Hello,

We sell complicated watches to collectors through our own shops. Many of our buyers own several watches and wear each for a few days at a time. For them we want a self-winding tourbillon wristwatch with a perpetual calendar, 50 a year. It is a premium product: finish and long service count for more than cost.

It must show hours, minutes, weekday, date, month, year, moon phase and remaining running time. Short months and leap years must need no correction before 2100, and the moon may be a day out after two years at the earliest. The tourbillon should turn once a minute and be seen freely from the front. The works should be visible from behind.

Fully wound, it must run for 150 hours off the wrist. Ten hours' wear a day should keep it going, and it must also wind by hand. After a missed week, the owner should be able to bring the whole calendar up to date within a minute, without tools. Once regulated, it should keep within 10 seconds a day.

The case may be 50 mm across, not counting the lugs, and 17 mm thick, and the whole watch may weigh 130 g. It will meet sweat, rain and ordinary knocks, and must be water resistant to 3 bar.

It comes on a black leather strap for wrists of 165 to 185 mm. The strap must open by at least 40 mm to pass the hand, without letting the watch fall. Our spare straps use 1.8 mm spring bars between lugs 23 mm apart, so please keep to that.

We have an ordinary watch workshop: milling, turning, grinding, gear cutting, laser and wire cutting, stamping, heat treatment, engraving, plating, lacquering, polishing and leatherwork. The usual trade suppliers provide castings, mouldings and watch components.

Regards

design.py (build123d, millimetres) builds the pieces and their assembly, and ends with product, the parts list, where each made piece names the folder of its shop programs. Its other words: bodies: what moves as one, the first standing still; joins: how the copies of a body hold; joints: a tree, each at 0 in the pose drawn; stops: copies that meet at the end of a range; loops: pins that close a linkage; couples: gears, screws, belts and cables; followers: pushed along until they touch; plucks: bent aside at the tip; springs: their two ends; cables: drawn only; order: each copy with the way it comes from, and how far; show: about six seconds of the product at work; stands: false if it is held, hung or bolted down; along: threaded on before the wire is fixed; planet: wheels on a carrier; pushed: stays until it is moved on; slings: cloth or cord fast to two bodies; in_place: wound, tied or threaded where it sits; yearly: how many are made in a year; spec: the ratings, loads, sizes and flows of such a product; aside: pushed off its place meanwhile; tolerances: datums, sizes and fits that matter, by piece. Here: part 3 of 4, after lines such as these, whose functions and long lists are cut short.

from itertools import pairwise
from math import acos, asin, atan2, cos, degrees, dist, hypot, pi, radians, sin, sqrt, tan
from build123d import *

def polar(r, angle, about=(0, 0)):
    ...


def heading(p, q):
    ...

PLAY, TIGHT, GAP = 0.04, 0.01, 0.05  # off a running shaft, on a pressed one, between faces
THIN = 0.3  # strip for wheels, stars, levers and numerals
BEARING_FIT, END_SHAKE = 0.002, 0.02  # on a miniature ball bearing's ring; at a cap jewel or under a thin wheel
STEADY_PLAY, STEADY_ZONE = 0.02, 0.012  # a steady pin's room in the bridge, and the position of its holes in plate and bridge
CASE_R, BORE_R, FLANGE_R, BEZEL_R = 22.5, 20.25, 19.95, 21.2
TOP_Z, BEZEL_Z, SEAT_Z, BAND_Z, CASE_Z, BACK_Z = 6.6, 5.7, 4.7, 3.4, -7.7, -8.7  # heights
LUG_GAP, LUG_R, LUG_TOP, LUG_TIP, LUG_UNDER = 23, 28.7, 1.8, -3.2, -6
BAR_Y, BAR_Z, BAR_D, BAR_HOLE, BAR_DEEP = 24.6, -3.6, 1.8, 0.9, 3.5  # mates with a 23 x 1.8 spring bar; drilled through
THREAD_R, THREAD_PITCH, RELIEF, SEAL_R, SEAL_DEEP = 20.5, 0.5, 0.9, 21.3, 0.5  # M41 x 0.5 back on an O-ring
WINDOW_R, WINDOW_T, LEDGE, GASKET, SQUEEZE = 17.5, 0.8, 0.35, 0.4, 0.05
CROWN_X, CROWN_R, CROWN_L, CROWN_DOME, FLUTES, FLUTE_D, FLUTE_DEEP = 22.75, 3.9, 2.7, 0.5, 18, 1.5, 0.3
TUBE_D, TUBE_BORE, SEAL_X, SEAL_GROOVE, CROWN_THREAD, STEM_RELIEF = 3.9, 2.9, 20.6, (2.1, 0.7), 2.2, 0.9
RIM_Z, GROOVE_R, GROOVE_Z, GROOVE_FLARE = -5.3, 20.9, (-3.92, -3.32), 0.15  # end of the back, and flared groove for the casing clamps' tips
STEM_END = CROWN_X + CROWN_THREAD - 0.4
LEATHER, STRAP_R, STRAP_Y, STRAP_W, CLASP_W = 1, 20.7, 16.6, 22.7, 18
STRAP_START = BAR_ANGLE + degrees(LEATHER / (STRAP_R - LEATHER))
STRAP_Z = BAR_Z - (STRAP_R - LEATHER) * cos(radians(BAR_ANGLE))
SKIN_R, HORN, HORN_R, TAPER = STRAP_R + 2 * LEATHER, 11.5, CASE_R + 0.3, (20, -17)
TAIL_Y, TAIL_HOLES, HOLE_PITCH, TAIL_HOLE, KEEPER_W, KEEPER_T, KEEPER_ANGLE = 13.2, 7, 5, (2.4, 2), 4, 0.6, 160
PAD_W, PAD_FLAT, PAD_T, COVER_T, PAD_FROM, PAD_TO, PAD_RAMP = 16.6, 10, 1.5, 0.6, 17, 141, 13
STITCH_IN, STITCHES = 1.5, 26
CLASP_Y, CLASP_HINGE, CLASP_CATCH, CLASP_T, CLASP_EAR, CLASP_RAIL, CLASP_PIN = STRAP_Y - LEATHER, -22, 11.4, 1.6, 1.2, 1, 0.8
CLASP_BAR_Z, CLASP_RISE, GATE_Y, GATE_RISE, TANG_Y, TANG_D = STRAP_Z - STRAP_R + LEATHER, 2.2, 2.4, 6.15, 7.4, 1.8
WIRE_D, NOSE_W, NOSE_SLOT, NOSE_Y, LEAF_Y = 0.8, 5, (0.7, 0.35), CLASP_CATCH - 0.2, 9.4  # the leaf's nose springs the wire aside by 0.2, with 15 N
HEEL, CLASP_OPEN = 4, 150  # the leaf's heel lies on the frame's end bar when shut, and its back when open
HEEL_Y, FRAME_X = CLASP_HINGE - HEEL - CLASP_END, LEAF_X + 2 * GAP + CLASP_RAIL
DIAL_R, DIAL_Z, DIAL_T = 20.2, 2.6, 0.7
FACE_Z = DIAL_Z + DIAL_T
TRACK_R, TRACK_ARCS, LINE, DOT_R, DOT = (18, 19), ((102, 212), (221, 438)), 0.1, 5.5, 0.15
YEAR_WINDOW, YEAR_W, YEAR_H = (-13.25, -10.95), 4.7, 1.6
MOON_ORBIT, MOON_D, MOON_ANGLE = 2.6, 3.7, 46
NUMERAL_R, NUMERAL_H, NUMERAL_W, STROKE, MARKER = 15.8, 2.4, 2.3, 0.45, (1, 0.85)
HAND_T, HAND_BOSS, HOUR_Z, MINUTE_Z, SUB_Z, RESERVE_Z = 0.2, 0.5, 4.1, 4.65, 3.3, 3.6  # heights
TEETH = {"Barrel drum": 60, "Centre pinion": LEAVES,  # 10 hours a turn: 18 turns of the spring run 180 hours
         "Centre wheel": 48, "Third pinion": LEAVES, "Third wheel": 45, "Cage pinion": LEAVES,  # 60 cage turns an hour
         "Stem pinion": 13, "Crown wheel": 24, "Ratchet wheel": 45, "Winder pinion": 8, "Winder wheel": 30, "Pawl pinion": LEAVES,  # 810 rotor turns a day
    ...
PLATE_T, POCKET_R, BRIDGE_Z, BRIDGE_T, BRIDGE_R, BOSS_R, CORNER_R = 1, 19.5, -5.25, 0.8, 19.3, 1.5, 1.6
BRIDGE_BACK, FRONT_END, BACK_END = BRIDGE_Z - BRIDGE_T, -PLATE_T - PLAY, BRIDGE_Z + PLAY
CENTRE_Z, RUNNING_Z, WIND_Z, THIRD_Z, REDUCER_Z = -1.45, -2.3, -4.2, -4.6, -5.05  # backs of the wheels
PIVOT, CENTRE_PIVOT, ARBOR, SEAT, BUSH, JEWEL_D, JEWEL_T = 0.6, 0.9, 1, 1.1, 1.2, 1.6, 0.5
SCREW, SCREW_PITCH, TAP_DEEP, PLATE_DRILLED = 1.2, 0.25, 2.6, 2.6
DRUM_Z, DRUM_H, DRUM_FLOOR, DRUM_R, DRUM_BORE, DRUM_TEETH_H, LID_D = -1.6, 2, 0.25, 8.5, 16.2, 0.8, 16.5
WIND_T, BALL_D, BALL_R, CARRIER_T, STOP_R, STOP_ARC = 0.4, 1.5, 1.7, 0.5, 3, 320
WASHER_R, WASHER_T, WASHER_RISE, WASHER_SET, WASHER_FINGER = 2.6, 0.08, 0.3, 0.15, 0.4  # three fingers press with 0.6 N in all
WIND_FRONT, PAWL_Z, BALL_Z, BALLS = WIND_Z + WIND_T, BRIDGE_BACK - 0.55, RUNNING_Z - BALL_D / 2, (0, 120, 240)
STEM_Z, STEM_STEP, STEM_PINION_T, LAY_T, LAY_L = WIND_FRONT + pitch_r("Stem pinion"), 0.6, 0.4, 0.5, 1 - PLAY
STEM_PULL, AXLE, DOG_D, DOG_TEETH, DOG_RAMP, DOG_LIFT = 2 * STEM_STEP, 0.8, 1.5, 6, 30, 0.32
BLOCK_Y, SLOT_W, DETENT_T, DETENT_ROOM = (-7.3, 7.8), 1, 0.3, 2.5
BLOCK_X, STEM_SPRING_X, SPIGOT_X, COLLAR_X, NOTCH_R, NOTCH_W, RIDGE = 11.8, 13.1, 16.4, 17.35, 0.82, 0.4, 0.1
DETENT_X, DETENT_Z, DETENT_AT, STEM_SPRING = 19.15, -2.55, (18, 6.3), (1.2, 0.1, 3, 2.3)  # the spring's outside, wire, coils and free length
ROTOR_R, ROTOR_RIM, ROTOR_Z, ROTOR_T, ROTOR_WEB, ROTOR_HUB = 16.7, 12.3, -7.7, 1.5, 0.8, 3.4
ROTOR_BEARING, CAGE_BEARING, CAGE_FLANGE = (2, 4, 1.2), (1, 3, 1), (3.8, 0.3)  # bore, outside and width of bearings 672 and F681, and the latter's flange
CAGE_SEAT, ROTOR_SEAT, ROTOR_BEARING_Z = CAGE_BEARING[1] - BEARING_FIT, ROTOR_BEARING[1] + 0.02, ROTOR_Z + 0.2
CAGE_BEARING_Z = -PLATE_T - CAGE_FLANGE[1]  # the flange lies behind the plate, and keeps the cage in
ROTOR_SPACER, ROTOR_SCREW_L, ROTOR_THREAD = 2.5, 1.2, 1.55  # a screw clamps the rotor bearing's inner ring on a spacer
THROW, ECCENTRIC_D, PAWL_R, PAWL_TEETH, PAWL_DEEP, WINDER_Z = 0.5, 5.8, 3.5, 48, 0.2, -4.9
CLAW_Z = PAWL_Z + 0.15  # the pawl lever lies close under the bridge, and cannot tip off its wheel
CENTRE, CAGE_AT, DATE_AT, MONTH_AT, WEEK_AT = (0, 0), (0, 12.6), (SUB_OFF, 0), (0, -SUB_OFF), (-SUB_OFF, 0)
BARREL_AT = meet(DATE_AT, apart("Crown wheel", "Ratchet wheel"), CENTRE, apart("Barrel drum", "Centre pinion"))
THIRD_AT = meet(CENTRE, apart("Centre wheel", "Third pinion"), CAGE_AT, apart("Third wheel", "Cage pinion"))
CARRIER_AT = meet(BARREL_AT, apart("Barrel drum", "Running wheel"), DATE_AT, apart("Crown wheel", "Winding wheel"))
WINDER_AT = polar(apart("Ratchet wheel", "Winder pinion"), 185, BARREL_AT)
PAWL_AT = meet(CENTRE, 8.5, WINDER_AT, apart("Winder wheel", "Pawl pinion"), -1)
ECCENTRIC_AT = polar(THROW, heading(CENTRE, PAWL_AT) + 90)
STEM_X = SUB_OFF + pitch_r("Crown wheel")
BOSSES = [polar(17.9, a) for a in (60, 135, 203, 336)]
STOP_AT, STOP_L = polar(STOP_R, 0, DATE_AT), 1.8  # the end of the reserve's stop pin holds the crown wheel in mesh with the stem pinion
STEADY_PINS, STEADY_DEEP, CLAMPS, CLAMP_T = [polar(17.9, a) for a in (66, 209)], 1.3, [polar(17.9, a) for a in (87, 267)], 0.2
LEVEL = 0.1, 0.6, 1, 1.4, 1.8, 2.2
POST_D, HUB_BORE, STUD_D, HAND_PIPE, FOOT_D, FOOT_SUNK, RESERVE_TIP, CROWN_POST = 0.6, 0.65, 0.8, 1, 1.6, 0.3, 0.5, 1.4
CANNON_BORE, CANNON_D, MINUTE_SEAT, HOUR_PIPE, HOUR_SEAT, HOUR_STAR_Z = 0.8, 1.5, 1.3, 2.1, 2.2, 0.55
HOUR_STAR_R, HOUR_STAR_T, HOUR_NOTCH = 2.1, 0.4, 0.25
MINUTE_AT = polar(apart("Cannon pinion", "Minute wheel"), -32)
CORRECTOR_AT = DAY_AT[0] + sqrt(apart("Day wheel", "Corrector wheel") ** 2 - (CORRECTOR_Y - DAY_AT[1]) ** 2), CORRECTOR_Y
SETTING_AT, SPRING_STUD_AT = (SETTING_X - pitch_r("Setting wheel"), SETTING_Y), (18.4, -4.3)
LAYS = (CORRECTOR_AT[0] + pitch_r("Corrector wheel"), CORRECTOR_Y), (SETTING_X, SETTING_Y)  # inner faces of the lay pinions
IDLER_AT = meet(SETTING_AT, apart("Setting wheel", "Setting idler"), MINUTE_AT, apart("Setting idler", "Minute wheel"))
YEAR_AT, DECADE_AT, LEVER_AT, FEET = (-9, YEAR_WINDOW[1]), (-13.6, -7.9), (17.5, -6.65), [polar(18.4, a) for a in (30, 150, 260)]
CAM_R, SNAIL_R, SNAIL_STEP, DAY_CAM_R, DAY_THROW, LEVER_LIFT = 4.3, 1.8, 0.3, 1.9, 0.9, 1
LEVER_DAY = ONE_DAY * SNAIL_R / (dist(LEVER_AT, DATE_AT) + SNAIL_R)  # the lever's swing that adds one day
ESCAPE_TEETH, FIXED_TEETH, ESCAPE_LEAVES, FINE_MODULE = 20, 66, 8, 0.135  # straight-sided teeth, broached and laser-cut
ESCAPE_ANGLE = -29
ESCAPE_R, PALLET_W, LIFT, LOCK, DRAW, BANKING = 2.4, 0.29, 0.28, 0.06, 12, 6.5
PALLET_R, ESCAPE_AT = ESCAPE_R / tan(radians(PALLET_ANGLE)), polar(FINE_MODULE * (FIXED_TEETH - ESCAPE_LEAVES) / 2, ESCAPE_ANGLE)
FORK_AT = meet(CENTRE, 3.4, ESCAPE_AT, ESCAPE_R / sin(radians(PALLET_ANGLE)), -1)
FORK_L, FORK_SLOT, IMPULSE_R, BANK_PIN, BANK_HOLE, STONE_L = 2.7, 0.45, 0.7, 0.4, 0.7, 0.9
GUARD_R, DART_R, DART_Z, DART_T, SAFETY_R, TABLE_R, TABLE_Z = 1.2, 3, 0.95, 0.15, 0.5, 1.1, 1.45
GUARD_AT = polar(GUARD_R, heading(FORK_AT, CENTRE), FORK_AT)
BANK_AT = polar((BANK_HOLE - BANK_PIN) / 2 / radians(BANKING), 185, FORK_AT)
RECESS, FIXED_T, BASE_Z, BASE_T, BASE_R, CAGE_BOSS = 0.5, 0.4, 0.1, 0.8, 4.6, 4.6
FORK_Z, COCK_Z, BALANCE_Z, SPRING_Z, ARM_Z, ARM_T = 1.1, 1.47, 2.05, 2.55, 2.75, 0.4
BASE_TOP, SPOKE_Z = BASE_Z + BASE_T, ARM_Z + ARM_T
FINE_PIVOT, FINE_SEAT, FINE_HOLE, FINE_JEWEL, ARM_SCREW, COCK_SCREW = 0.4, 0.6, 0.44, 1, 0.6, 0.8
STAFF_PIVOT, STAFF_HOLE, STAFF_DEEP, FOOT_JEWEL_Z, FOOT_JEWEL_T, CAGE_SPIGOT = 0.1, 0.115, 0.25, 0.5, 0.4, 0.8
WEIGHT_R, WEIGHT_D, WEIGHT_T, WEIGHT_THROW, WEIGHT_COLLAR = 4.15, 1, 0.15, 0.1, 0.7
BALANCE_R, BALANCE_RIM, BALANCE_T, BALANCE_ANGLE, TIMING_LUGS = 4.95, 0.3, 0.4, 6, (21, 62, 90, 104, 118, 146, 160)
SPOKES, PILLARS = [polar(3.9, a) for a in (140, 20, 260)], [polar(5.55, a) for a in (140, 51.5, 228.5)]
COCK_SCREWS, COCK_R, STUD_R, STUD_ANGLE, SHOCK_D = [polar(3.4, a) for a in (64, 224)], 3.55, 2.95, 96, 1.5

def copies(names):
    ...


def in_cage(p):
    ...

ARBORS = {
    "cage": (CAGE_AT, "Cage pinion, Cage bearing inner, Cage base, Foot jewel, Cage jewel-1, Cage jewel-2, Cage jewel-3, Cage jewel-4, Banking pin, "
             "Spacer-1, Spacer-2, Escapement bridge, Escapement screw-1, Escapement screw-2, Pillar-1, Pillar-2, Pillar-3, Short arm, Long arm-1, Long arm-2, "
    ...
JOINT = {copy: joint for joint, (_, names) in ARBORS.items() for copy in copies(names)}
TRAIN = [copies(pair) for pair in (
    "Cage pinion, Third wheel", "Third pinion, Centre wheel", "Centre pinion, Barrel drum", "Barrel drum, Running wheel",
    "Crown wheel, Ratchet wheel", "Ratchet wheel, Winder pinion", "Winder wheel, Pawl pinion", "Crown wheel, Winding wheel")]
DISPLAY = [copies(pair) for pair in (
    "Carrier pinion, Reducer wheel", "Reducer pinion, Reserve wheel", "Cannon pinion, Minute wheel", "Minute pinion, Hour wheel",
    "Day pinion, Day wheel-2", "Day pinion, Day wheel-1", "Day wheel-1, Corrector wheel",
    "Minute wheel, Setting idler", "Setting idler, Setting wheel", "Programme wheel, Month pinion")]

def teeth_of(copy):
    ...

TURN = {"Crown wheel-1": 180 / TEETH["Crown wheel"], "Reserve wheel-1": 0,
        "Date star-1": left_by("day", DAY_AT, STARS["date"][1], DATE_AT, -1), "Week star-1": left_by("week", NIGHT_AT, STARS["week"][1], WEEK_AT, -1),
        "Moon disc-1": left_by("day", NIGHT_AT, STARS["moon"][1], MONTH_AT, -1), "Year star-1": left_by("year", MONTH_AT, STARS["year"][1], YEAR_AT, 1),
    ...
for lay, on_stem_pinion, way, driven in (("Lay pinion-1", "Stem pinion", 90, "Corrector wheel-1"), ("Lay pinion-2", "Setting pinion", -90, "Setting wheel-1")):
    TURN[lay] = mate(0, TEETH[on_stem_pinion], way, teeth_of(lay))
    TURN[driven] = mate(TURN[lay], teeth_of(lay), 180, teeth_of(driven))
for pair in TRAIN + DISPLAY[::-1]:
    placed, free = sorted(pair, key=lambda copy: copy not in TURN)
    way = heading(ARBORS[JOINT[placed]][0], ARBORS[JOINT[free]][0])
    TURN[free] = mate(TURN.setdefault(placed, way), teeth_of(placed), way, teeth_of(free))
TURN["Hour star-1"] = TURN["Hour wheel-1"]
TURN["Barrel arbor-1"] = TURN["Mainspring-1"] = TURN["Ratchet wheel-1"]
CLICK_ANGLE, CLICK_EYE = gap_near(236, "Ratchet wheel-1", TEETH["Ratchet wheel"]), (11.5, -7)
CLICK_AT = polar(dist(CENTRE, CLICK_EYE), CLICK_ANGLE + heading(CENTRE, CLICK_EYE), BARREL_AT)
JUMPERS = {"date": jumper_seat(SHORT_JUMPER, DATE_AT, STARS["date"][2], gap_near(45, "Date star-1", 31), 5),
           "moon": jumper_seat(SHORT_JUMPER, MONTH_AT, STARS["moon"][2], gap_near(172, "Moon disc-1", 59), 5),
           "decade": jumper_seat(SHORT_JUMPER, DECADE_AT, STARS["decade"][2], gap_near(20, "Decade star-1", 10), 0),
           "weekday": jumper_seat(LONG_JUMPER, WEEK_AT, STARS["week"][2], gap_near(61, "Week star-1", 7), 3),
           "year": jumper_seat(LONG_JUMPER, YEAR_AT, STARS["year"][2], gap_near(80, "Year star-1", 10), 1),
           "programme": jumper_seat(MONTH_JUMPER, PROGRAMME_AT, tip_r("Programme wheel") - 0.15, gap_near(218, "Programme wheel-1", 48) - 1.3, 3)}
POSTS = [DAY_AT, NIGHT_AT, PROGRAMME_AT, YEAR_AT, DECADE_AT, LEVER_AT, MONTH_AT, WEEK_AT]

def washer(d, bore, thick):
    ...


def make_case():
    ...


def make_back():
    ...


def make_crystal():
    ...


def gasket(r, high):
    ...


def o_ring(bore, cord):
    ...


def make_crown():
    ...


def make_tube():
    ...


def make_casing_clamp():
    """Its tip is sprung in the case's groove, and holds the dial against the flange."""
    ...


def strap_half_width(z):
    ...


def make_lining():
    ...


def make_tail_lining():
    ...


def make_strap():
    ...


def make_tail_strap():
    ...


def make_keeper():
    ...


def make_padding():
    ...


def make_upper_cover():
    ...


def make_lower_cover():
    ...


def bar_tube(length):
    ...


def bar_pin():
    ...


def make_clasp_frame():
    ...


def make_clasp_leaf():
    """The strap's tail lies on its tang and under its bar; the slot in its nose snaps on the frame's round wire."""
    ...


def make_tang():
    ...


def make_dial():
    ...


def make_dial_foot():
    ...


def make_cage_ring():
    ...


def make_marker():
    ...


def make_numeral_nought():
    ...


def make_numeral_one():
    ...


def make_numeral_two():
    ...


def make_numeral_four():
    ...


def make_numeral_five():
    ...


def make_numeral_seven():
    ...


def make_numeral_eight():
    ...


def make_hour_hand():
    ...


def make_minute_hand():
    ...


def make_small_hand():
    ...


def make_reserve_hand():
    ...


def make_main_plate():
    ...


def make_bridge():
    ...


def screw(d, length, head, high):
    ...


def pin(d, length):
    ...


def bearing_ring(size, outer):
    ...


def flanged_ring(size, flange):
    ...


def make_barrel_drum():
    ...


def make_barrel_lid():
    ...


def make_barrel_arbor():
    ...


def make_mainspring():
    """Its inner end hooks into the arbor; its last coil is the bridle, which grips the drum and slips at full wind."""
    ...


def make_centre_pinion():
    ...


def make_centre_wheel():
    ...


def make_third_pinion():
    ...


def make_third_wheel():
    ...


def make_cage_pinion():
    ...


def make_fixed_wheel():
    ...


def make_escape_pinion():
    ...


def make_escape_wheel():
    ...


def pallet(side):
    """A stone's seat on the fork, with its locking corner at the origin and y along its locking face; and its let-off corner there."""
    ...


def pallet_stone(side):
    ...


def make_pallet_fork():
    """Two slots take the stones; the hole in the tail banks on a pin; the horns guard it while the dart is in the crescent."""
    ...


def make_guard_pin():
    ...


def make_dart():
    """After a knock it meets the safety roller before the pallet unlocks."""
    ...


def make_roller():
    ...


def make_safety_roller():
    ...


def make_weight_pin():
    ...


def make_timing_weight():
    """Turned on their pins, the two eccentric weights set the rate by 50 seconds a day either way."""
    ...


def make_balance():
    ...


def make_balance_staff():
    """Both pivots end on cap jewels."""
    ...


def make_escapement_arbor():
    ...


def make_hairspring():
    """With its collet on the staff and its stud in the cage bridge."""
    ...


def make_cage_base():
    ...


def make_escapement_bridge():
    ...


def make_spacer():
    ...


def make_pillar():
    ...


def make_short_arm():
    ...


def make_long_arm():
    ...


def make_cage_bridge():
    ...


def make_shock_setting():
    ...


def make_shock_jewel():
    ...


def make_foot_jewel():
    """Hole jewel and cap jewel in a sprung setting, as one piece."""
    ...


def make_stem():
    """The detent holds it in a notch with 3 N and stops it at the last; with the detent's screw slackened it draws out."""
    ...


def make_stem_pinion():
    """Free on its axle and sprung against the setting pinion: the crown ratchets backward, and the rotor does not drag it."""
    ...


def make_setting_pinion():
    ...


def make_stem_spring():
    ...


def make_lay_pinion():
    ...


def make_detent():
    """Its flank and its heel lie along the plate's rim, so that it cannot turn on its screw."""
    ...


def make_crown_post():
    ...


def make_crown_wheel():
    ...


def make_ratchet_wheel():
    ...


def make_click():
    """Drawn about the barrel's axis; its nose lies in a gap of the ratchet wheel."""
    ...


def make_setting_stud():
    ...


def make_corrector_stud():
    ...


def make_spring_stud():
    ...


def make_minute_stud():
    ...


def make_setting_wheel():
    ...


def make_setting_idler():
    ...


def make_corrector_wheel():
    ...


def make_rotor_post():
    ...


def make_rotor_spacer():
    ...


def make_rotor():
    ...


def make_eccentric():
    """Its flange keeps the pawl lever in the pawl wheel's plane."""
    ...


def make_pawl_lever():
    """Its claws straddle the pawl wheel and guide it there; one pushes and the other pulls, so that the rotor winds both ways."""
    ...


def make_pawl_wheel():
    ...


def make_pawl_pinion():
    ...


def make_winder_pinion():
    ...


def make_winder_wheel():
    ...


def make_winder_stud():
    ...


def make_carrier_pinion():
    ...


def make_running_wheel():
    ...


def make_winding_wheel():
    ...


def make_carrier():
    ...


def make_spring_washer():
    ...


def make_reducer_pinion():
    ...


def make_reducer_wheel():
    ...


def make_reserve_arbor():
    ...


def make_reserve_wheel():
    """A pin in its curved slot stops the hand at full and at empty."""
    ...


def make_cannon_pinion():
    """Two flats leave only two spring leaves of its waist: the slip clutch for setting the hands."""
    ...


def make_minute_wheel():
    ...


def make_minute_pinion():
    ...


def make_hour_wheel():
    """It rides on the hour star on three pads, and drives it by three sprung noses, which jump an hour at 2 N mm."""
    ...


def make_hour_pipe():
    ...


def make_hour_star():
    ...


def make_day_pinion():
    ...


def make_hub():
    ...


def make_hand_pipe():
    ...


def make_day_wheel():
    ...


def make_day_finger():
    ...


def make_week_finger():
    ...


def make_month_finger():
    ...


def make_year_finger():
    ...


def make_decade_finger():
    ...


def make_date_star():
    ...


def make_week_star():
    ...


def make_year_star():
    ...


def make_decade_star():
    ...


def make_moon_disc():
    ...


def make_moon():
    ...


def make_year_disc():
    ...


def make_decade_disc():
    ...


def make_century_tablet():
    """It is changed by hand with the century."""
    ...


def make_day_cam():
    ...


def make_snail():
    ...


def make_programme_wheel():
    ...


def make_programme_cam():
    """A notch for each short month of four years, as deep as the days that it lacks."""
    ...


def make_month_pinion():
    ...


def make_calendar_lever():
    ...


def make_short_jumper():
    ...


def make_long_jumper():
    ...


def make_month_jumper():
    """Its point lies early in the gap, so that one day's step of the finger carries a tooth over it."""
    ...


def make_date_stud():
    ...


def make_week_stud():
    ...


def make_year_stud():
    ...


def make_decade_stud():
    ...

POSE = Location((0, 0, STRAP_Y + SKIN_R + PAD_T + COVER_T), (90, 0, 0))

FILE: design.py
FRONT, BACK, RIGHT, LEFT = [0, -1, 0], [0, 1, 0], [1, 0, 0], [-1, 0, 0]
OVER, ALONG_X = Rot(180, 0, 0), Rot(0, 90, 0)
HALVES = [POSE * Rot(0, 0, turn) for turn in (0, 180)]
CLASP_Z, WRIST = CLASP_BAR_Z + CLASP_RISE, Pos(0, STRAP_Y, STRAP_Z)
PAD_MIDDLE = WRIST * Rot(-(PAD_FROM + PAD_TO) / 2, 0, 0)
LUG_BARS, CLASP_BARS = [half * Pos(0, BAR_Y, BAR_Z) for half in HALVES], [POSE * Pos(0, CLASP_Y, CLASP_BAR_Z), HALVES[1] * Pos(0, -GATE_Y, CLASP_Z - GATE_RISE)]


def at(p=CENTRE, z=0, turn=0):
    return POSE * Location((*p, z), turn)


def on_axis(copy, z=0):
    copy = copies(copy)[0]
    return at(ARBORS[JOINT[copy]][0], z, TURN.get(copy, 0))


def on_stem(x=0, y=0, turn=0):
    """Along the stem; a turn of 0 points toward the back."""
    return at((x, y), STEM_Z) * ALONG_X * Rot(0, 0, turn)

def bar_ends(bars, length):
    return [bar * Location((side * length / 2, 0, 0), (0, side * 90, 0)) for bar in bars for side in (-1, 1)]


def hour_place(hour, across=0):
    return at(polar(across, 0, polar(NUMERAL_R, 90 - 30 * hour)), FACE_Z)


if __name__ == "__main__":
    post, plate_screw, hub = pin(POST_D, 3.5), screw(SCREW, 2, 1.8, 0.7), make_hub()

    assembly = Compound(children=[
        at() * make_case(),  # Case-1
        at() * make_back(),  # Back-1
        at() * make_crystal(),  # Crystal-1
        at(z=SEAT_Z) * gasket(BEZEL_R - GASKET, BEZEL_Z - SEAT_Z - 0.1),  # Crystal gasket-1
        at(z=BACK_Z) * pin(2 * WINDOW_R, WINDOW_T),  # Window-1
        at(z=BACK_Z) * gasket(WINDOW_R, WINDOW_T),  # Window gasket-1
        at(z=CASE_Z + SEAL_DEEP / 2) * o_ring(41.2, 0.6),  # Back seal-1
        on_stem() * make_tube(),  # Tube-1
        on_stem(CROWN_X) * make_crown(),  # Crown-1
        on_stem() * make_stem(),  # Stem-1
        on_stem(SEAL_X + SEAL_GROOVE[1] / 2) * o_ring(2, 0.5),  # Stem seal-1
        on_stem() * make_setting_pinion(),  # Setting pinion-1
        on_stem() * make_stem_pinion(),  # Stem pinion-1
        on_stem(STEM_SPRING_X) * make_stem_spring(),  # Stem spring-1
        on_stem(BLOCK_X) * pin(AXLE, 4.5),  # Axle pin-1
        *[on_stem(*p, TURN[f"Lay pinion-{k}"]) * make_lay_pinion() for k, p in enumerate(LAYS, 1)],  # Lay pinion
        *[on_stem(x - 1, y) * pin(AXLE, 3) for x, y in LAYS],  # Lay pin
        HALVES[0] * WRIST * make_lining(),  # Lining-1
        HALVES[0] * WRIST * make_strap(),  # Strap-1
        HALVES[0] * WRIST * Rot(-KEEPER_ANGLE, 0, 90) * make_keeper(),  # Keeper-1
        HALVES[1] * WRIST * make_tail_lining(),  # Tail lining-1
        HALVES[1] * WRIST * make_tail_strap(),  # Tail strap-1
        *[half * PAD_MIDDLE * make_padding() for half in HALVES],  # Padding
        HALVES[0] * PAD_MIDDLE * make_upper_cover(),  # Upper cover-1
        HALVES[1] * PAD_MIDDLE * make_lower_cover(),  # Lower cover-1
        *[place * bar_tube(LUG_GAP) for place in LUG_BARS],  # Lug bar
        *[place * bar_pin() for place in bar_ends(LUG_BARS, LUG_GAP)],  # Lug bar pin
        *[place * bar_tube(CLASP_W) for place in CLASP_BARS],  # Clasp bar
        *[place * bar_pin() for place in bar_ends(CLASP_BARS, CLASP_W)],  # Clasp bar pin
        at(z=CLASP_Z) * make_clasp_frame(),  # Clasp frame-1
        at(z=CLASP_Z) * make_clasp_leaf(),  # Clasp leaf-1
        at((0, TANG_Y), CLASP_Z) * make_tang(),  # Tang-1
        *[place * pin(CLASP_PIN, 3) for place in bar_ends([at((0, CLASP_HINGE), CLASP_Z + CLASP_T / 2)], 2 * (FRAME_X - 3))],  # Clasp pin
        at((-FRAME_X, CLASP_CATCH), CLASP_Z + CLASP_T / 2) * ALONG_X * pin(WIRE_D + TIGHT, 2 * FRAME_X),  # Catch wire-1
        at(z=DIAL_Z) * make_dial(),  # Dial-1
        *[at(p) * make_dial_foot() for p in FEET],  # Dial foot
        at(CAGE_AT, DIAL_Z) * make_cage_ring(),  # Cage ring-1
        *[at(polar(sum(TRACK_R) / 2, 90 - 30 * hour), FACE_Z, 90 - 30 * hour) * make_marker() for hour in range(1, 12)],  # Marker
        *[hour_place(hour, across) * make_numeral_one() for hour, across in ((1, 0.3), (10, -0.75), (11, -0.8), (11, 0.8))],  # Numeral one
        hour_place(2, 0.2) * make_numeral_two(),  # Numeral two-1
        hour_place(4, -0.2) * make_numeral_four(),  # Numeral four-1
        hour_place(5, 0.2) * make_numeral_five(),  # Numeral five-1
        hour_place(7, 0.1) * make_numeral_seven(),  # Numeral seven-1
        hour_place(8, 0.1) * make_numeral_eight(),  # Numeral eight-1
        hour_place(10, 1.2) * make_numeral_nought(),  # Numeral nought-1
        at(YEAR_WINDOW, DIAL_Z) * make_century_tablet(),  # Century tablet-1
        on_axis("Hour hand", HOUR_Z) * make_hour_hand(),  # Hour hand-1
        on_axis("Minute hand", MINUTE_Z) * make_minute_hand(),  # Minute hand-1
        *[on_axis(f"Small hand-{k}", SUB_Z) * make_small_hand() for k in (1, 2, 3)],  # Small hand
        on_axis("Reserve hand", RESERVE_Z) * make_reserve_hand(),  # Reserve hand-1
        at() * make_main_plate(),  # Main plate-1
        at(z=BRIDGE_BACK) * make_bridge(),  # Bridge-1
        *[at(p, BRIDGE_BACK + 0.1) * pin(STUD_D, 2) for p in STEADY_PINS],  # Steady pin
        *[at(p, WIND_FRONT - CLAMP_T, heading(CENTRE, p)) * make_casing_clamp() for p in CLAMPS],  # Casing clamp
        *[at(p, z) * OVER * plate_screw for p, z in [(p, BRIDGE_BACK) for p in BOSSES] + [(CLICK_AT, WIND_Z), (DETENT_AT, DETENT_Z - DETENT_T)]
          + [(p, WIND_FRONT - CLAMP_T) for p in CLAMPS]],  # Screw
        at(z=-PLATE_T) * washer(JEWEL_D + TIGHT, CENTRE_PIVOT, JEWEL_T),  # Centre jewel-1
        *[at(p, z) * washer(JEWEL_D + TIGHT, PIVOT, JEWEL_T) for p, z in ((THIRD_AT, -PLATE_T), (THIRD_AT, BRIDGE_Z - JEWEL_T), (CAGE_AT, BRIDGE_Z - JEWEL_T))],  # Jewel
        *[at(p, -PLATE_T) * post for p in POSTS],  # Post
        on_axis("Barrel drum", DRUM_Z) * make_barrel_drum(),  # Barrel drum-1
        on_axis("Barrel lid", DRUM_Z - DRUM_H) * make_barrel_lid(),  # Barrel lid-1
        on_axis("Barrel arbor") * make_barrel_arbor(),  # Barrel arbor-1
        on_axis("Mainspring", DRUM_Z - DRUM_H / 2) * make_mainspring(),  # Mainspring-1
        on_axis("Centre pinion") * make_centre_pinion(),  # Centre pinion-1
        on_axis("Centre wheel", CENTRE_Z) * make_centre_wheel(),  # Centre wheel-1
        on_axis("Third pinion") * make_third_pinion(),  # Third pinion-1
        on_axis("Third wheel", THIRD_Z) * make_third_wheel(),  # Third wheel-1
        on_axis("Cage pinion") * make_cage_pinion(),  # Cage pinion-1
        at(CAGE_AT, CAGE_BEARING_Z) * bearing_ring(CAGE_BEARING, False),  # Cage bearing inner-1
        at(CAGE_AT, CAGE_BEARING_Z) * flanged_ring(CAGE_BEARING, CAGE_FLANGE),  # Cage bearing outer-1
        at(CAGE_AT, -RECESS, ESCAPE_ANGLE) * make_fixed_wheel(),  # Fixed wheel-1
        at(CAGE_AT, BASE_Z) * make_cage_base(),  # Cage base-1
        at(CAGE_AT, FOOT_JEWEL_Z) * make_foot_jewel(),  # Foot jewel-1
        *[at(in_cage(p), z) * washer(FINE_JEWEL + TIGHT, FINE_HOLE, THIN) for z in (BASE_TOP - THIN, COCK_Z) for p in (ESCAPE_AT, FORK_AT)],  # Cage jewel
        at(in_cage(BANK_AT), BASE_Z) * pin(BANK_PIN + TIGHT / 2, 1.3),  # Banking pin-1
        *[at(in_cage(p)) * make_escapement_arbor() for p in (ESCAPE_AT, FORK_AT)],  # Escapement arbor
        on_axis("Escape pinion", GAP - RECESS) * make_escape_pinion(),  # Escape pinion-1
        on_axis("Escape wheel", FORK_Z - GAP) * make_escape_wheel(),  # Escape wheel-1
        on_axis("Pallet fork", FORK_Z) * make_pallet_fork(),  # Pallet fork-1
        on_axis("Entry pallet", FORK_Z) * pallet(1)[0] * pallet_stone(1),  # Entry pallet-1
        on_axis("Exit pallet", FORK_Z) * pallet(-1)[0] * pallet_stone(-1),  # Exit pallet-1
        at(in_cage(GUARD_AT), DART_Z) * make_guard_pin(),  # Guard pin-1
        at(in_cage(GUARD_AT), DART_Z, heading(FORK_AT, CENTRE)) * make_dart(),  # Dart-1
        *[at(in_cage(p), BASE_TOP) * make_spacer() for p in COCK_SCREWS],  # Spacer
        at(CAGE_AT, COCK_Z) * make_escapement_bridge(),  # Escapement bridge-1
        *[at(in_cage(p), COCK_Z + THIN, 60) * screw(COCK_SCREW, 1.5, 1.3, 0.15) for p in COCK_SCREWS],  # Escapement screw
        on_axis("Balance staff") * make_balance_staff(),  # Balance staff-1
        on_axis("Roller", TABLE_Z) * make_roller(),  # Roller-1
        on_axis("Roller", FORK_Z + GAP) * Pos(IMPULSE_R, 0) * pin(FINE_PIVOT + TIGHT / 2, 0.6),  # Impulse jewel-1
        on_axis("Safety roller", DART_Z) * make_safety_roller(),  # Safety roller-1
        on_axis("Balance", BALANCE_Z) * make_balance(),  # Balance-1
        *[on_axis("Balance", BALANCE_Z + BALANCE_T + GAP) * Location(polar(WEIGHT_R, a), a) * make_timing_weight() for a in (0, 180)],  # Timing weight
        *[on_axis("Balance", BALANCE_Z) * Pos(polar(WEIGHT_R, a)) * make_weight_pin() for a in (0, 180)],  # Weight pin
        at(CAGE_AT, SPRING_Z, STUD_ANGLE) * make_hairspring(),  # Hairspring-1
        *[at(in_cage(p)) * make_pillar() for p in PILLARS],  # Pillar
        at(in_cage(SPOKES[0]), ARM_Z, heading(SPOKES[0], PILLARS[0])) * make_short_arm(),  # Short arm-1
        *[at(in_cage(p), ARM_Z, heading(p, q)) * make_long_arm() for p, q in zip(SPOKES[1:], PILLARS[1:])],  # Long arm
        at(CAGE_AT, SPOKE_Z) * make_cage_bridge(),  # Cage bridge-1
        *[at(in_cage(p), SPOKE_Z + THIN, 60) * screw(ARM_SCREW, 0.7, 0.9, 0.25) for p in SPOKES],  # Cage screw
        at(CAGE_AT, SPOKE_Z) * make_shock_setting(),  # Shock setting-1
        at(CAGE_AT, SPOKE_Z) * make_shock_jewel(),  # Shock jewel-1
        at(CAGE_AT, SPOKE_Z + 0.55) * washer(1.8, 1.1, 0.08),  # Shock spring-1
        at(DETENT_AT, DETENT_Z - DETENT_T) * make_detent(),  # Detent-1
        at(DATE_AT) * make_crown_post(),  # Crown post-1
        on_axis("Crown wheel", WIND_Z) * make_crown_wheel(),  # Crown wheel-1
        on_axis("Ratchet wheel", WIND_Z) * make_ratchet_wheel(),  # Ratchet wheel-1
        at(BARREL_AT, WIND_Z, CLICK_ANGLE) * make_click(),  # Click-1
        on_axis("Setting wheel", END_SHAKE) * make_setting_wheel(),  # Setting wheel-1
        on_axis("Setting idler", END_SHAKE) * make_setting_idler(),  # Setting idler-1
        on_axis("Corrector wheel", END_SHAKE) * make_corrector_wheel(),  # Corrector wheel-1
        *[at(p) * make_setting_stud() for p in (SETTING_AT, IDLER_AT)],  # Setting stud
        at(CORRECTOR_AT) * make_corrector_stud(),  # Corrector stud-1
        at(SPRING_STUD_AT) * make_spring_stud(),  # Spring stud-1
        at(MINUTE_AT) * make_minute_stud(),  # Minute stud-1
        at() * make_rotor_post(),  # Rotor post-1
        at(z=ROTOR_BEARING_Z + ROTOR_BEARING[2]) * make_rotor_spacer(),  # Rotor spacer-1
        at(z=ROTOR_BEARING_Z) * OVER * screw(SCREW, ROTOR_SCREW_L, ROTOR_SPACER, 0.25),  # Rotor screw-1
        at(z=ROTOR_BEARING_Z) * bearing_ring(ROTOR_BEARING, False),  # Rotor bearing inner-1

        at(z=ROTOR_BEARING_Z) * bearing_ring(ROTOR_BEARING, True),  # Rotor bearing outer-1
        at(z=ROTOR_Z) * make_rotor(),  # Rotor-1
        at(ECCENTRIC_AT) * make_eccentric(),  # Eccentric-1
        on_axis("Pawl lever", CLAW_Z) * make_pawl_lever(),  # Pawl lever-1
        on_axis("Pawl wheel", PAWL_Z) * make_pawl_wheel(),  # Pawl wheel-1
        on_axis("Pawl pinion") * make_pawl_pinion(),  # Pawl pinion-1
        on_axis("Winder pinion") * make_winder_pinion(),  # Winder pinion-1
        on_axis("Winder wheel", WINDER_Z) * make_winder_wheel(),  # Winder wheel-1
        at(WINDER_AT) * make_winder_stud(),  # Winder stud-1
        on_axis("Carrier pinion") * make_carrier_pinion(),  # Carrier pinion-1
        on_axis("Running wheel", RUNNING_Z) * make_running_wheel(),  # Running wheel-1
        on_axis("Winding wheel", WIND_Z) * make_winding_wheel(),  # Winding wheel-1
        on_axis("Carrier", BALL_Z - CARRIER_T / 2) * make_carrier(),  # Carrier-1
        *[at(polar(BALL_R, a, CARRIER_AT), BALL_Z) * Sphere(BALL_D / 2) for a in BALLS],  # Ball
        on_axis("Spring washer", RUNNING_Z + THIN) * make_spring_washer(),  # Spring washer-1
        on_axis("Reducer pinion") * make_reducer_pinion(),  # Reducer pinion-1
        on_axis("Reducer wheel", REDUCER_Z) * make_reducer_wheel(),  # Reducer wheel-1
        on_axis("Reserve arbor") * make_reserve_arbor(),  # Reserve arbor-1
        on_axis("Reserve wheel", THIRD_Z) * make_reserve_wheel(),  # Reserve wheel-1
        at(STOP_AT, WIND_Z - PLAY - STOP_L) * pin(POST_D, STOP_L),  # Stop pin-1
        on_axis("Cannon pinion") * make_cannon_pinion(),  # Cannon pinion-1
        on_axis("Minute wheel", LEVEL[0]) * make_minute_wheel(),  # Minute wheel-1
        on_axis("Minute pinion") * make_minute_pinion(),  # Minute pinion-1
        on_axis("Hour wheel", HOUR_STAR_Z + GAP) * make_hour_wheel(),  # Hour wheel-1
        on_axis("Hour pipe") * make_hour_pipe(),  # Hour pipe-1
        on_axis("Hour star", HOUR_STAR_Z) * make_hour_star(),  # Hour star-1
        on_axis("Day pinion", HOUR_STAR_Z + HOUR_STAR_T) * make_day_pinion(),  # Day pinion-1
        *[on_axis(f"Hub-{k}") * hub for k in range(1, 7)],  # Hub
        *[on_axis(f"Hand pipe-{k}") * make_hand_pipe() for k in (1, 2, 3)],  # Hand pipe
        *[on_axis(f"Day wheel-{k}", LEVEL[2]) * make_day_wheel() for k in (1, 2)],  # Day wheel
        *[on_axis(f"Day finger-{k}", LEVEL[5]) * make_day_finger() for k in (1, 2)],  # Day finger
        on_axis("Day cam", LEVEL[4]) * make_day_cam(),  # Day cam-1
        on_axis("Week finger", LEVEL[3]) * make_week_finger(),  # Week finger-1
        on_axis("Week star", LEVEL[3]) * make_week_star(),  # Week star-1
        on_axis("Date star", LEVEL[5]) * make_date_star(),  # Date star-1
        on_axis("Snail", LEVEL[4]) * make_snail(),  # Snail-1
        on_axis("Month finger", LEVEL[3]) * make_month_finger(),  # Month finger-1
        on_axis("Programme wheel", LEVEL[3]) * make_programme_wheel(),  # Programme wheel-1
        on_axis("Programme cam", LEVEL[4]) * make_programme_cam(),  # Programme cam-1
        on_axis("Calendar lever", LEVEL[4]) * make_calendar_lever(),  # Calendar lever-1
        on_axis("Month pinion", LEVEL[3]) * make_month_pinion(),  # Month pinion-1
        on_axis("Year finger", LEVEL[1]) * make_year_finger(),  # Year finger-1
        on_axis("Year star", LEVEL[1]) * make_year_star(),  # Year star-1
        on_axis("Year disc", LEVEL[4]) * make_year_disc(),  # Year disc-1
        on_axis("Decade finger", LEVEL[0]) * make_decade_finger(),  # Decade finger-1
        on_axis("Decade star", LEVEL[0]) * make_decade_star(),  # Decade star-1
        on_axis("Decade disc", LEVEL[3]) * make_decade_disc(),  # Decade disc-1
        on_axis("Moon disc", LEVEL[5]) * make_moon_disc(),  # Moon disc-1
        *[at(polar(MOON_ORBIT + 0.2, MOON_ANGLE + half, MONTH_AT), LEVEL[5]) * make_moon() for half in (0, 180)],  # Moon
        *[at(*JUMPERS[name]) * make_short_jumper() for name in ("date", "moon", "decade")],  # Short jumper
        *[at(*JUMPERS[name]) * make_long_jumper() for name in ("weekday", "year")],  # Long jumper
        at(*JUMPERS["programme"]) * make_month_jumper(),  # Month jumper-1
        *[at(JUMPERS[name][0]) * make_date_stud() for name in ("date", "moon")],  # Date stud
        *[at(JUMPERS[name][0]) * make_week_stud() for name in ("weekday", "programme")],  # Week stud
        at(JUMPERS["year"][0]) * make_year_stud(),  # Year stud-1
        at(JUMPERS["decade"][0]) * make_decade_stud(),  # Decade stud-1
    ])


def world(p, z=0):
    return list(at(p, z).position)


def every(name, count):
    return ", ".join(f"{name}-{k + 1}" for k in range(count))


def put(names, way=FRONT, travel=14):
    return [{"put": [copy], "from": way, "travel": travel} for copy in names.split(", ") for copy in ([copy] if "@" in copy else copies(copy))]


def together(names, way=FRONT, travel=14):
    return [{"put": copies(names), "from": way, "travel": travel}]


def group(name, first, *steps):
    return [{"group": name, "steps": [{"put": copies(first)}, *sum(steps, [])]}]


def pressed(first, names, side, way=FRONT):
    """Pieces are pressed on an arbor from one side; then the whole goes in."""
    return group(first, first, put(names, side)) + put("@" + first, way)


def spring_bar(end, k):
    return put(f"{end} bar-{k}", RIGHT, 30) + put(f"{end} bar pin-{2 * k - 1}", LEFT if k == 1 else RIGHT) + put(f"{end} bar pin-{2 * k}", RIGHT if k == 1 else LEFT)


def stitches(half, side):
    """A running thread along one edge of a strap half."""
    places = []
    for k in range(STITCHES + 1):
        angle = STRAP_START + (PAD_TO - STRAP_START) * k / STITCHES
        z, y = polar(SKIN_R + (-0.3 if k % 2 else 0.1), angle)
        places.append(half * Location((side * (strap_half_width(z) - STITCH_IN), STRAP_Y + y, STRAP_Z + z), (-angle, 0, 0)))
    return {"d": 0.6, "finish": "#4a4a4a plastic", "through": [["frame", list(p.position), list(p.y_axis.direction)] for p in places]}


def lap_stitches(half, angle):
    """A row across the strap, which shuts the lining's loop round a bar."""
    places = [half * WRIST * Rot(-angle, 0, 0) * Pos(x, 0, STRAP_R - LEATHER - GAP + (0.3 if x % 2 else -0.1)) for x in range(-7, 8)]
    return {"d": 0.6, "finish": "#4a4a4a plastic", "through": [["frame", list(p.position), list(p.x_axis.direction)] for p in places]}


MADE = {
    ("stainless steel 316", "chrome"): "Case, Back, Crown, Tube, Stem, Clasp frame, Clasp leaf, Tang",
    ("leather", "#161616 paint"): "Strap, Lining, Tail strap, Tail lining, Keeper, Upper cover, Lower cover", ("leather", "leather"): "Padding",
    ("brass C260", "#4c1430 paint"): "Dial, Moon disc, Year disc, Decade disc, Century tablet",
    ("brass C260", "chrome"): "Hour hand, Minute hand, Small hand, Reserve hand, Marker, Numeral one, Numeral two, Numeral four, Numeral five, "
                              "Numeral seven, Numeral eight, Numeral nought, Bridge",
    ("brass C360", "chrome"): "Cage ring, Moon, Main plate",
    ("brass C260", "gold"): "Rotor", ("phosphor bronze", "gold"): "Balance, Timing weight", ("brass C260", "black paint"): "Cage base", ("brass C360", "black paint"): "Fixed wheel",
    ("titanium grade 2", "#707074 paint"): "Escapement bridge", ("titanium grade 2", "chrome"): "Cage bridge, Short arm, Long arm",
    ("brass C260", "brass"): "Centre wheel, Third wheel, Reducer wheel, Reserve wheel, Carrier, Winder wheel, Minute wheel, Day pinion, Day wheel, "
                             "Programme wheel, Month pinion, Date star, Week star, Year star, Decade star, Dart",
    ("brass C360", "brass"): "Barrel drum, Barrel lid, Dial foot, Hour pipe, Hub, Hand pipe, Spacer, Guard pin, Rotor spacer",
    ("phosphor bronze", "bronze"): "Rotor post, Crown post, Eccentric, Weight pin", ("tool steel O1", "steel"): "Balance staff, Escapement arbor",
    ("alloy steel 42CrMo4", "steel"): "Barrel arbor, Centre pinion, Third pinion, Cage pinion, Pillar, Pawl pinion, Winder pinion, Carrier pinion, Reducer pinion, "
                                      "Reserve arbor, Cannon pinion, Minute pinion, Stem pinion, Setting pinion, Lay pinion, Corrector wheel, Setting stud, "
                                      "Corrector stud, Spring stud, Minute stud, Winder stud, Date stud, Week stud, Year stud, Decade stud",
    ("spring steel", "steel"): "Escape wheel, Escape pinion, Pallet fork, Roller, Safety roller, Crown wheel, Ratchet wheel, Setting wheel, Setting idler, "
                               "Pawl wheel, Running wheel, Winding wheel, Hour wheel, Hour star, Day finger, Week finger, Month finger, Year finger, Decade finger, "
                               "Day cam, Snail, Programme cam, Click, Detent, Pawl lever, Calendar lever, Short jumper, Long jumper, Month jumper, Casing clamp, Stem spring"}
RUBY, STEEL, SAPPHIRE, NBR = ("glass", "#a01448 plastic"), ("stainless steel 420", "steel"), ("glass", "clear"), ("rubber NBR", "black rubber")
BOUGHT = {
    "Crystal": ("sapphire watch crystal 41.6, arched edge", *SAPPHIRE), "Window": ("sapphire watch crystal 35 x 0.8, flat", *SAPPHIRE),
    "Crystal gasket": ("crystal gasket 41.5 x 0.5 x 0.9", "TPE", "#d8d8d8 plastic"), "Window gasket": ("crystal gasket 34.9 x 0.5 x 0.8", "TPE", "#d8d8d8 plastic"),
    "Back seal": ("ORING 41.2x0.6", *NBR), "Stem seal": ("ORING 2x0.5", *NBR),
    **{f"{end} bar{part}": (f"strap spring bar 1.8 for lugs {length} apart", *STEEL) for end, length in (("Lug", LUG_GAP), ("Clasp", CLASP_W)) for part in ("", " pin")},
    "Clasp pin": ("ISO2338 0.8x3", *STEEL), "Post": ("ISO2338 0.6x3.5", *STEEL), "Stop pin": ("ISO2338 0.6x1.8", *STEEL), "Banking pin": ("banking pin 0.4 x 1.3", *STEEL),
    "Axle pin": ("ISO2338 0.8x4.5", *STEEL), "Lay pin": ("ISO2338 0.8x3", *STEEL), "Steady pin": ("ISO2338 0.8x2", *STEEL),
    "Catch wire": ("straightened spring wire 0.81 (0.032 in) x 22.6", "stainless spring steel 301", "steel"),
    "Screw": ("spectacle screw M1.2 x 2, head 1.8, slotted, stainless", *STEEL), "Rotor screw": ("watch screw M1.2 x 1.2, wide flat head 2.5, slotted", *STEEL),
    "Escapement screw": ("watch screw M0.8 x 1.5, low head, slotted", *STEEL), "Cage screw": ("watch screw M0.6 x 0.7, slotted", *STEEL),
    "Centre jewel": ("ruby hole jewel 0.9 x 1.6", *RUBY), "Jewel": ("ruby hole jewel 0.6 x 1.6", *RUBY), "Cage jewel": ("ruby hole jewel 0.44 x 1", *RUBY),
    "Entry pallet": ("ruby pallet stone, entry", *RUBY), "Exit pallet": ("ruby pallet stone, exit", *RUBY), "Impulse jewel": ("ruby roller jewel 0.4", *RUBY),
    "Foot jewel": ("lower balance shock setting 1.5, with hole and cap jewels", *RUBY),
    "Shock setting": ("balance shock setting 1.5", "nickel silver", "chrome"), "Shock jewel": ("balance shock setting 1.5", *RUBY),
    "Shock spring": ("balance shock setting 1.5", "phosphor bronze", "gold"),
    **{f"{use} bearing {ring}": (f"miniature four-point ball bearing {b} x {d} x {w}{kind}", *STEEL)
       for use, (b, d, w), kind in (("Cage", CAGE_BEARING, ", flanged"), ("Rotor", ROTOR_BEARING, "")) for ring in ("inner", "outer")},
    "Mainspring": ("automatic mainspring 1.4 x 0.12 x 820 with bridle", "stainless spring steel 301", "steel"),
    "Hairspring": ("compensating hairspring, vibrated to the balance for 19,800 beats, with collet and stud", "stainless spring steel 301", "blackened steel"),
    "Ball": ("BALL 1.5", *STEEL), "Spring washer": ("push-on friction spring with three fingers, 0.8 x 5.2", "spring steel", "steel")}
pieces = {name: {"folder": name.lower().replace(" ", "_"), "material": material, "finish": finish} for (material, finish), names in MADE.items() for name in names.split(", ")}
pieces |= {name: dict(zip(("bought", "material", "finish"), row)) for name, row in BOUGHT.items()}
for name in "Click, Detent, Pawl lever, Calendar lever, Short jumper, Long jumper, Month jumper, Hour wheel, Casing clamp, Catch wire, Mainspring, Hairspring, Spring washer".split(", "):
    pieces[name]["flexible"] = True
for name, male, d, pitch, start, end in (
        ("Case", False, 2 * THREAD_R, THREAD_PITCH, CASE_Z + SEAL_DEEP, RIM_Z),
        ("Crown", False, SCREW, SCREW_PITCH, 0, CROWN_THREAD), ("Stem", True, SCREW, SCREW_PITCH, STEM_END, CROWN_X + STEM_RELIEF),
        ("Screw", True, SCREW, SCREW_PITCH, 0, -2), ("Escapement screw", True, COCK_SCREW, COCK_SCREW / 4, 0, -1.5), ("Cage screw", True, ARM_SCREW, ARM_SCREW / 4, 0, -0.7),
        ("Rotor screw", True, SCREW, SCREW_PITCH, 0, -ROTOR_SCREW_L)):
    pieces[name]["threads"] = [{"male": male, "d": d, "pitch": pitch, "from": [0, 0, start], "to": [0, 0, end]}]

NUMERALS = every("Numeral one", 4) + ", Numeral two, Numeral four, Numeral five, Numeral seven, Numeral eight, Numeral nought, " + every("Marker", 11)
JUMPER_PAIRS = {"date": "Short jumper-1, Date star, Date stud-1", "moon": "Short jumper-2, Moon disc, Date stud-2", "decade": "Short jumper-3, Decade star, Decade stud",
                "weekday": "Long jumper-1, Week star, Week stud-1", "year": "Long jumper-2, Year star, Year stud", "programme": "Month jumper, Programme wheel, Week stud-2"}
JUMPER_STUDS, WHEEL_STUDS = ", ".join(copies(names)[2] for names in JUMPER_PAIRS.values()), "Setting stud-1, Setting stud-2, Corrector stud, Minute stud"
JOINS = {
    "press": {"Case": "Tube, Crystal gasket", "Crystal": "Crystal gasket", "Window gasket": "Back, Window", "Stem": "Setting pinion",
              "Clasp leaf": "Clasp pin-1, Clasp pin-2, Tang", "Clasp frame": "Catch wire",
              "Main plate": f"Centre jewel, Jewel-1, Cage bearing outer, Fixed wheel, Crown post, Axle pin, Lay pin-1, Lay pin-2, Steady pin-1, Steady pin-2, Spring stud, "
                            f"{WHEEL_STUDS}, {JUMPER_STUDS}, {every('Dial foot', 3)}, {every('Post', len(POSTS))}",
              "Bridge": "Jewel-2, Jewel-3, Rotor post, Stop pin, Winder stud", "Rotor post": "Rotor bearing inner", "Dial": "Cage ring",
              "Barrel drum": "Barrel lid", "Barrel arbor": "Ratchet wheel", "Centre pinion": "Centre wheel", "Third pinion": "Third wheel", "Pawl pinion": "Pawl wheel",
              "Cage pinion": "Cage bearing inner, Cage base", "Cage base": f"Foot jewel, Cage jewel-1, Cage jewel-2, Banking pin, {every('Pillar', 3)}",
              "Escapement bridge": "Cage jewel-3, Cage jewel-4", "Pillar-1": "Short arm", "Pillar-2": "Long arm-1", "Pillar-3": "Long arm-2", "Cage bridge": "Shock setting",
              "Balance staff": "Balance, Roller, Safety roller", "Roller": "Impulse jewel", "Balance": "Weight pin-1, Weight pin-2",
              "Weight pin-1": "Timing weight-1", "Weight pin-2": "Timing weight-2",
              "Escapement arbor-1": "Escape wheel, Escape pinion", "Escapement arbor-2": "Pallet fork", "Guard pin": "Pallet fork, Dart",
              "Carrier pinion": "Carrier, Spring washer", "Reducer pinion": "Reducer wheel", "Reserve arbor": "Reserve wheel, Reserve hand",
              **dict(ARBORS[joint][1].split(", ", 1) for joint in ("winder", "minutes", "minute wheel", "hours", "day", "night", "lever", "date", "programme", "month",
                                                                   "year", "decade", "weekday")),
              **dict(copies(names)[::2] for names in JUMPER_PAIRS.values())},
    "solder": {"Dial": every("Dial foot", 3)},
    "glue": {"Dial": NUMERALS + ", Century tablet", "Moon disc": "Moon-1, Moon-2", "Padding-1": "Strap, Upper cover", "Padding-2": "Tail strap, Lower cover",
             "Pallet fork": "Entry pallet, Exit pallet", "Rotor bearing outer": "Rotor, Eccentric", "Crown": "Stem"},  # shellac, retaining compound, thread lock
    "sew": {"Strap": "Lining, Upper cover", "Lining": "Keeper", "Tail strap": "Tail lining, Lower cover"}}
CARRIED_BY = {"balance": "cage", "fork": "cage", "escape": "cage", "minutes": "centre", "pawl lever": "rotor"}


def joint(name, place, axis, on="frame", **more):
    return {name: {"name": name, "type": "hinge", "on": on, "moves": name, "at": place, "axis": axis, **more}}


def gears(pairs):
    return [{"follows": JOINT[b], "drive": JOINT[a], "ratio": -teeth_of(a) / teeth_of(b), "between": [b, a]} for a, b in pairs]


def steady_holes(seat, level, d):
    """The pins' two holes are held to each other, and square to the face on which plate and bridge meet."""
    return {"datums": [[*polar(SCREW, 0, BOSSES[0]), seat]], "features": [{"at": [*p, level], "d": d, "size": "H7", "position": STEADY_ZONE} for p in STEADY_PINS]}


joints = joint("stem", world((CROWN_X, 0), STEM_Z), RIGHT, type="turn-slide", range=[0, STEM_PULL], holds_by=copies("Detent, Stem"))
joints |= joint("clutch", world((STEM_X, 0), STEM_Z), RIGHT, type="turn-slide", range=[0, STEM_STEP + GAP])
joints |= joint("buckle", world((0, CLASP_Y), CLASP_BAR_Z), LEFT, slack=True)  # its bar lies loose in the strap's loop
joints |= joint("clasp", world((0, CLASP_HINGE), CLASP_Z + CLASP_T / 2), LEFT, "buckle", range=[0, CLASP_OPEN], holds_by=copies("Catch wire, Clasp leaf"))
for name, (p, _) in ARBORS.items():
    joints |= joint(name, world(p), FRONT, CARRIED_BY.get(name, "frame"))
for k, p in enumerate(LAYS, 1):
    joints |= joint(f"lay {k}", world(p, STEM_Z), RIGHT)
for k, a in enumerate(BALLS, 1):
    joints |= joint(f"ball {k}", world(polar(BALL_R, a, CARRIER_AT), BALL_Z), list(at(turn=a).x_axis.direction), "carrier")

joints["balance"]["range"], joints["fork"]["range"], joints["lever"]["range"] = [-270, 270], [-BANKING, BANKING], [-LEVER_LIFT, 3 * LEVER_DAY]
joints["rotor"]["holds_by"] = "load"
for name, pair in {"minutes": "Cannon pinion, Centre pinion", **JUMPER_PAIRS}.items():
    joints[name]["holds_by"] = copies(pair)[:2]

product = {
    "name": "Tourbillon wristwatch with perpetual calendar", "yearly": 50, "stands": False, "pieces": pieces,
    "bodies": {"frame": ["Case-1"], "stem": copies("Stem, Crown, Stem seal, Setting pinion"), "clutch": ["Stem pinion-1"],
               "buckle": copies("Clasp frame, Catch wire, Clasp bar-1, Clasp bar pin-1, Clasp bar pin-2"), "clasp": copies("Clasp leaf, Tang, Clasp pin-1, Clasp pin-2, Clasp bar-2, Clasp bar pin-3, Clasp bar pin-4"),
               **{name: copies(names) for name, (_, names) in ARBORS.items()},
               **{f"lay {k}": [f"Lay pinion-{k}"] for k in (1, 2)}, **{f"ball {k}": [f"Ball-{k}"] for k in (1, 2, 3)}},
    "joins": [[*copies(first), other, how] for how, table in JOINS.items() for first, others in table.items() for other in copies(others)],
    "joints": list(joints.values()),
    "couples": [{"follows": "cage", "drive": "escape", "ratio": -ESCAPE_LEAVES / FIXED_TEETH, "between": copies("Fixed wheel, Escape pinion")},
                {"follows": "clutch.turn", "drive": "stem.turn", "ratio": 1, "between": copies("Stem pinion, Setting pinion")},
                {"follows": "crown wheel", "drive": "clutch.turn", "ratio": TEETH["Stem pinion"] / TEETH["Crown wheel"], "between": copies("Crown wheel, Stem pinion")},
                *gears(TRAIN),
                {"follows": "carrier", "drive": "winding", "ratio": 0.5, "between": copies("Ball, Running wheel"), "friction": True, "planet": True},
                *[{"follows": f"ball {k}", "drive": "winding", "ratio": BALL_R / BALL_D, "between": copies(f"Ball-{k}, Winding wheel"), "friction": True, "planet": True}
                  for k in (1, 2, 3)],
                *gears(DISPLAY[:4]), {"follows": "hours", "drive": "hour wheel", "ratio": 1, "between": copies("Hour star, Hour wheel")}, *gears(DISPLAY[4:]),
                *[{"follows": f"lay {k}", "drive": JOINT[wheel], "ratio": -teeth_of(wheel) / TEETH["Lay pinion"], "between": [f"Lay pinion-{k}", wheel]}
                  for k, wheel in enumerate(copies("Corrector wheel, Setting wheel"), 1)]],
    "followers": [{"joint": "fork", "between": copies("Pallet fork, Impulse jewel"), "pushed": True},
                  {"joint": "escape", "between": copies("Escape wheel, Entry pallet, Exit pallet"), "toward": 1, "runs_on": 360 / ESCAPE_TEETH},
                  {"joint": "lever", "between": copies("Calendar lever, Day cam, Programme cam"), "toward": 1},
                  {"joint": "clutch.slide", "between": copies("Stem pinion, Setting pinion"), "toward": 1},
                  *[{"joint": name, "between": copies(pair), "pushed": True} for name, pair in (
                      ("date", "Date star, Day finger-1"), ("weekday", "Week star, Week finger"),
                      ("moon", "Moon disc, Day finger-2"), ("programme", "Programme wheel, Month finger"), ("year", "Year star, Year finger"),
                      ("decade", "Decade star, Decade finger"))]],
    "loops": [{"type": "slot", "between": ["pawl lever", "pawl wheel"], "at": world(PAWL_AT, PAWL_Z), "axis": FRONT,
               "along": list(at(turn=TURN["Pawl lever-1"]).x_axis.direction)}],
    "stops": [{"joint": name, "at": end, "between": copies(pair)} for name, end, pair in (
        ("stem.slide", 0, "Crown, Tube"), ("stem.slide", STEM_PULL, "Stem, Detent"),
        ("clutch.slide", STEM_STEP + GAP, "Stem pinion, Main plate"),
        ("clasp", 0, "Clasp leaf, Clasp frame"), ("clasp", CLASP_OPEN, "Clasp leaf, Clasp frame"),
        ("fork", -BANKING, "Pallet fork, Banking pin"), ("fork", BANKING, "Pallet fork, Banking pin"))],
    "plucks": [copies(pair)[:2] for pair in ("Click, Ratchet wheel", "Detent, Stem", "Pawl lever, Pawl wheel", "Calendar lever, Snail", "Calendar lever, Spring stud",
                                             "Hour wheel, Hour star", "Catch wire, Clasp leaf", *JUMPER_PAIRS.values())],
    "slings": [[copy, "frame", "clasp"] for copy in copies("Tail strap, Tail lining")],
    "springs": [{"copy": "Hairspring-1", "from": ["cage", world(polar(STUD_R, STUD_ANGLE, CAGE_AT), SPOKE_Z)],
                 "to": ["balance", world(polar(FINE_SEAT / 2, STUD_ANGLE, CAGE_AT), SPRING_Z)]},
                {"copy": "Spring washer-1", "from": ["carrier", world(polar(STUD_D / 2, 0, CARRIER_AT), RUNNING_Z + THIN + WASHER_RISE)],
                 "to": ["running", world(polar(WASHER_R, 0, CARRIER_AT), RUNNING_Z + THIN)]},
                {"copy": "Stem spring-1", "from": ["frame", world((STEM_SPRING_X, 0), STEM_Z)], "to": ["clutch", world((STEM_X, 0), STEM_Z)]}],
    "cables": [stitches(half, side) for half in HALVES for side in (-1, 1)]
    + [lap_stitches(half, angle) for half, angle in ((HALVES[0], STRAP_START + 22), (HALVES[1], STRAP_START + 22), (HALVES[0], KEEPER_ANGLE - 8))],
    "order": [
        *group("movement", "Main plate",
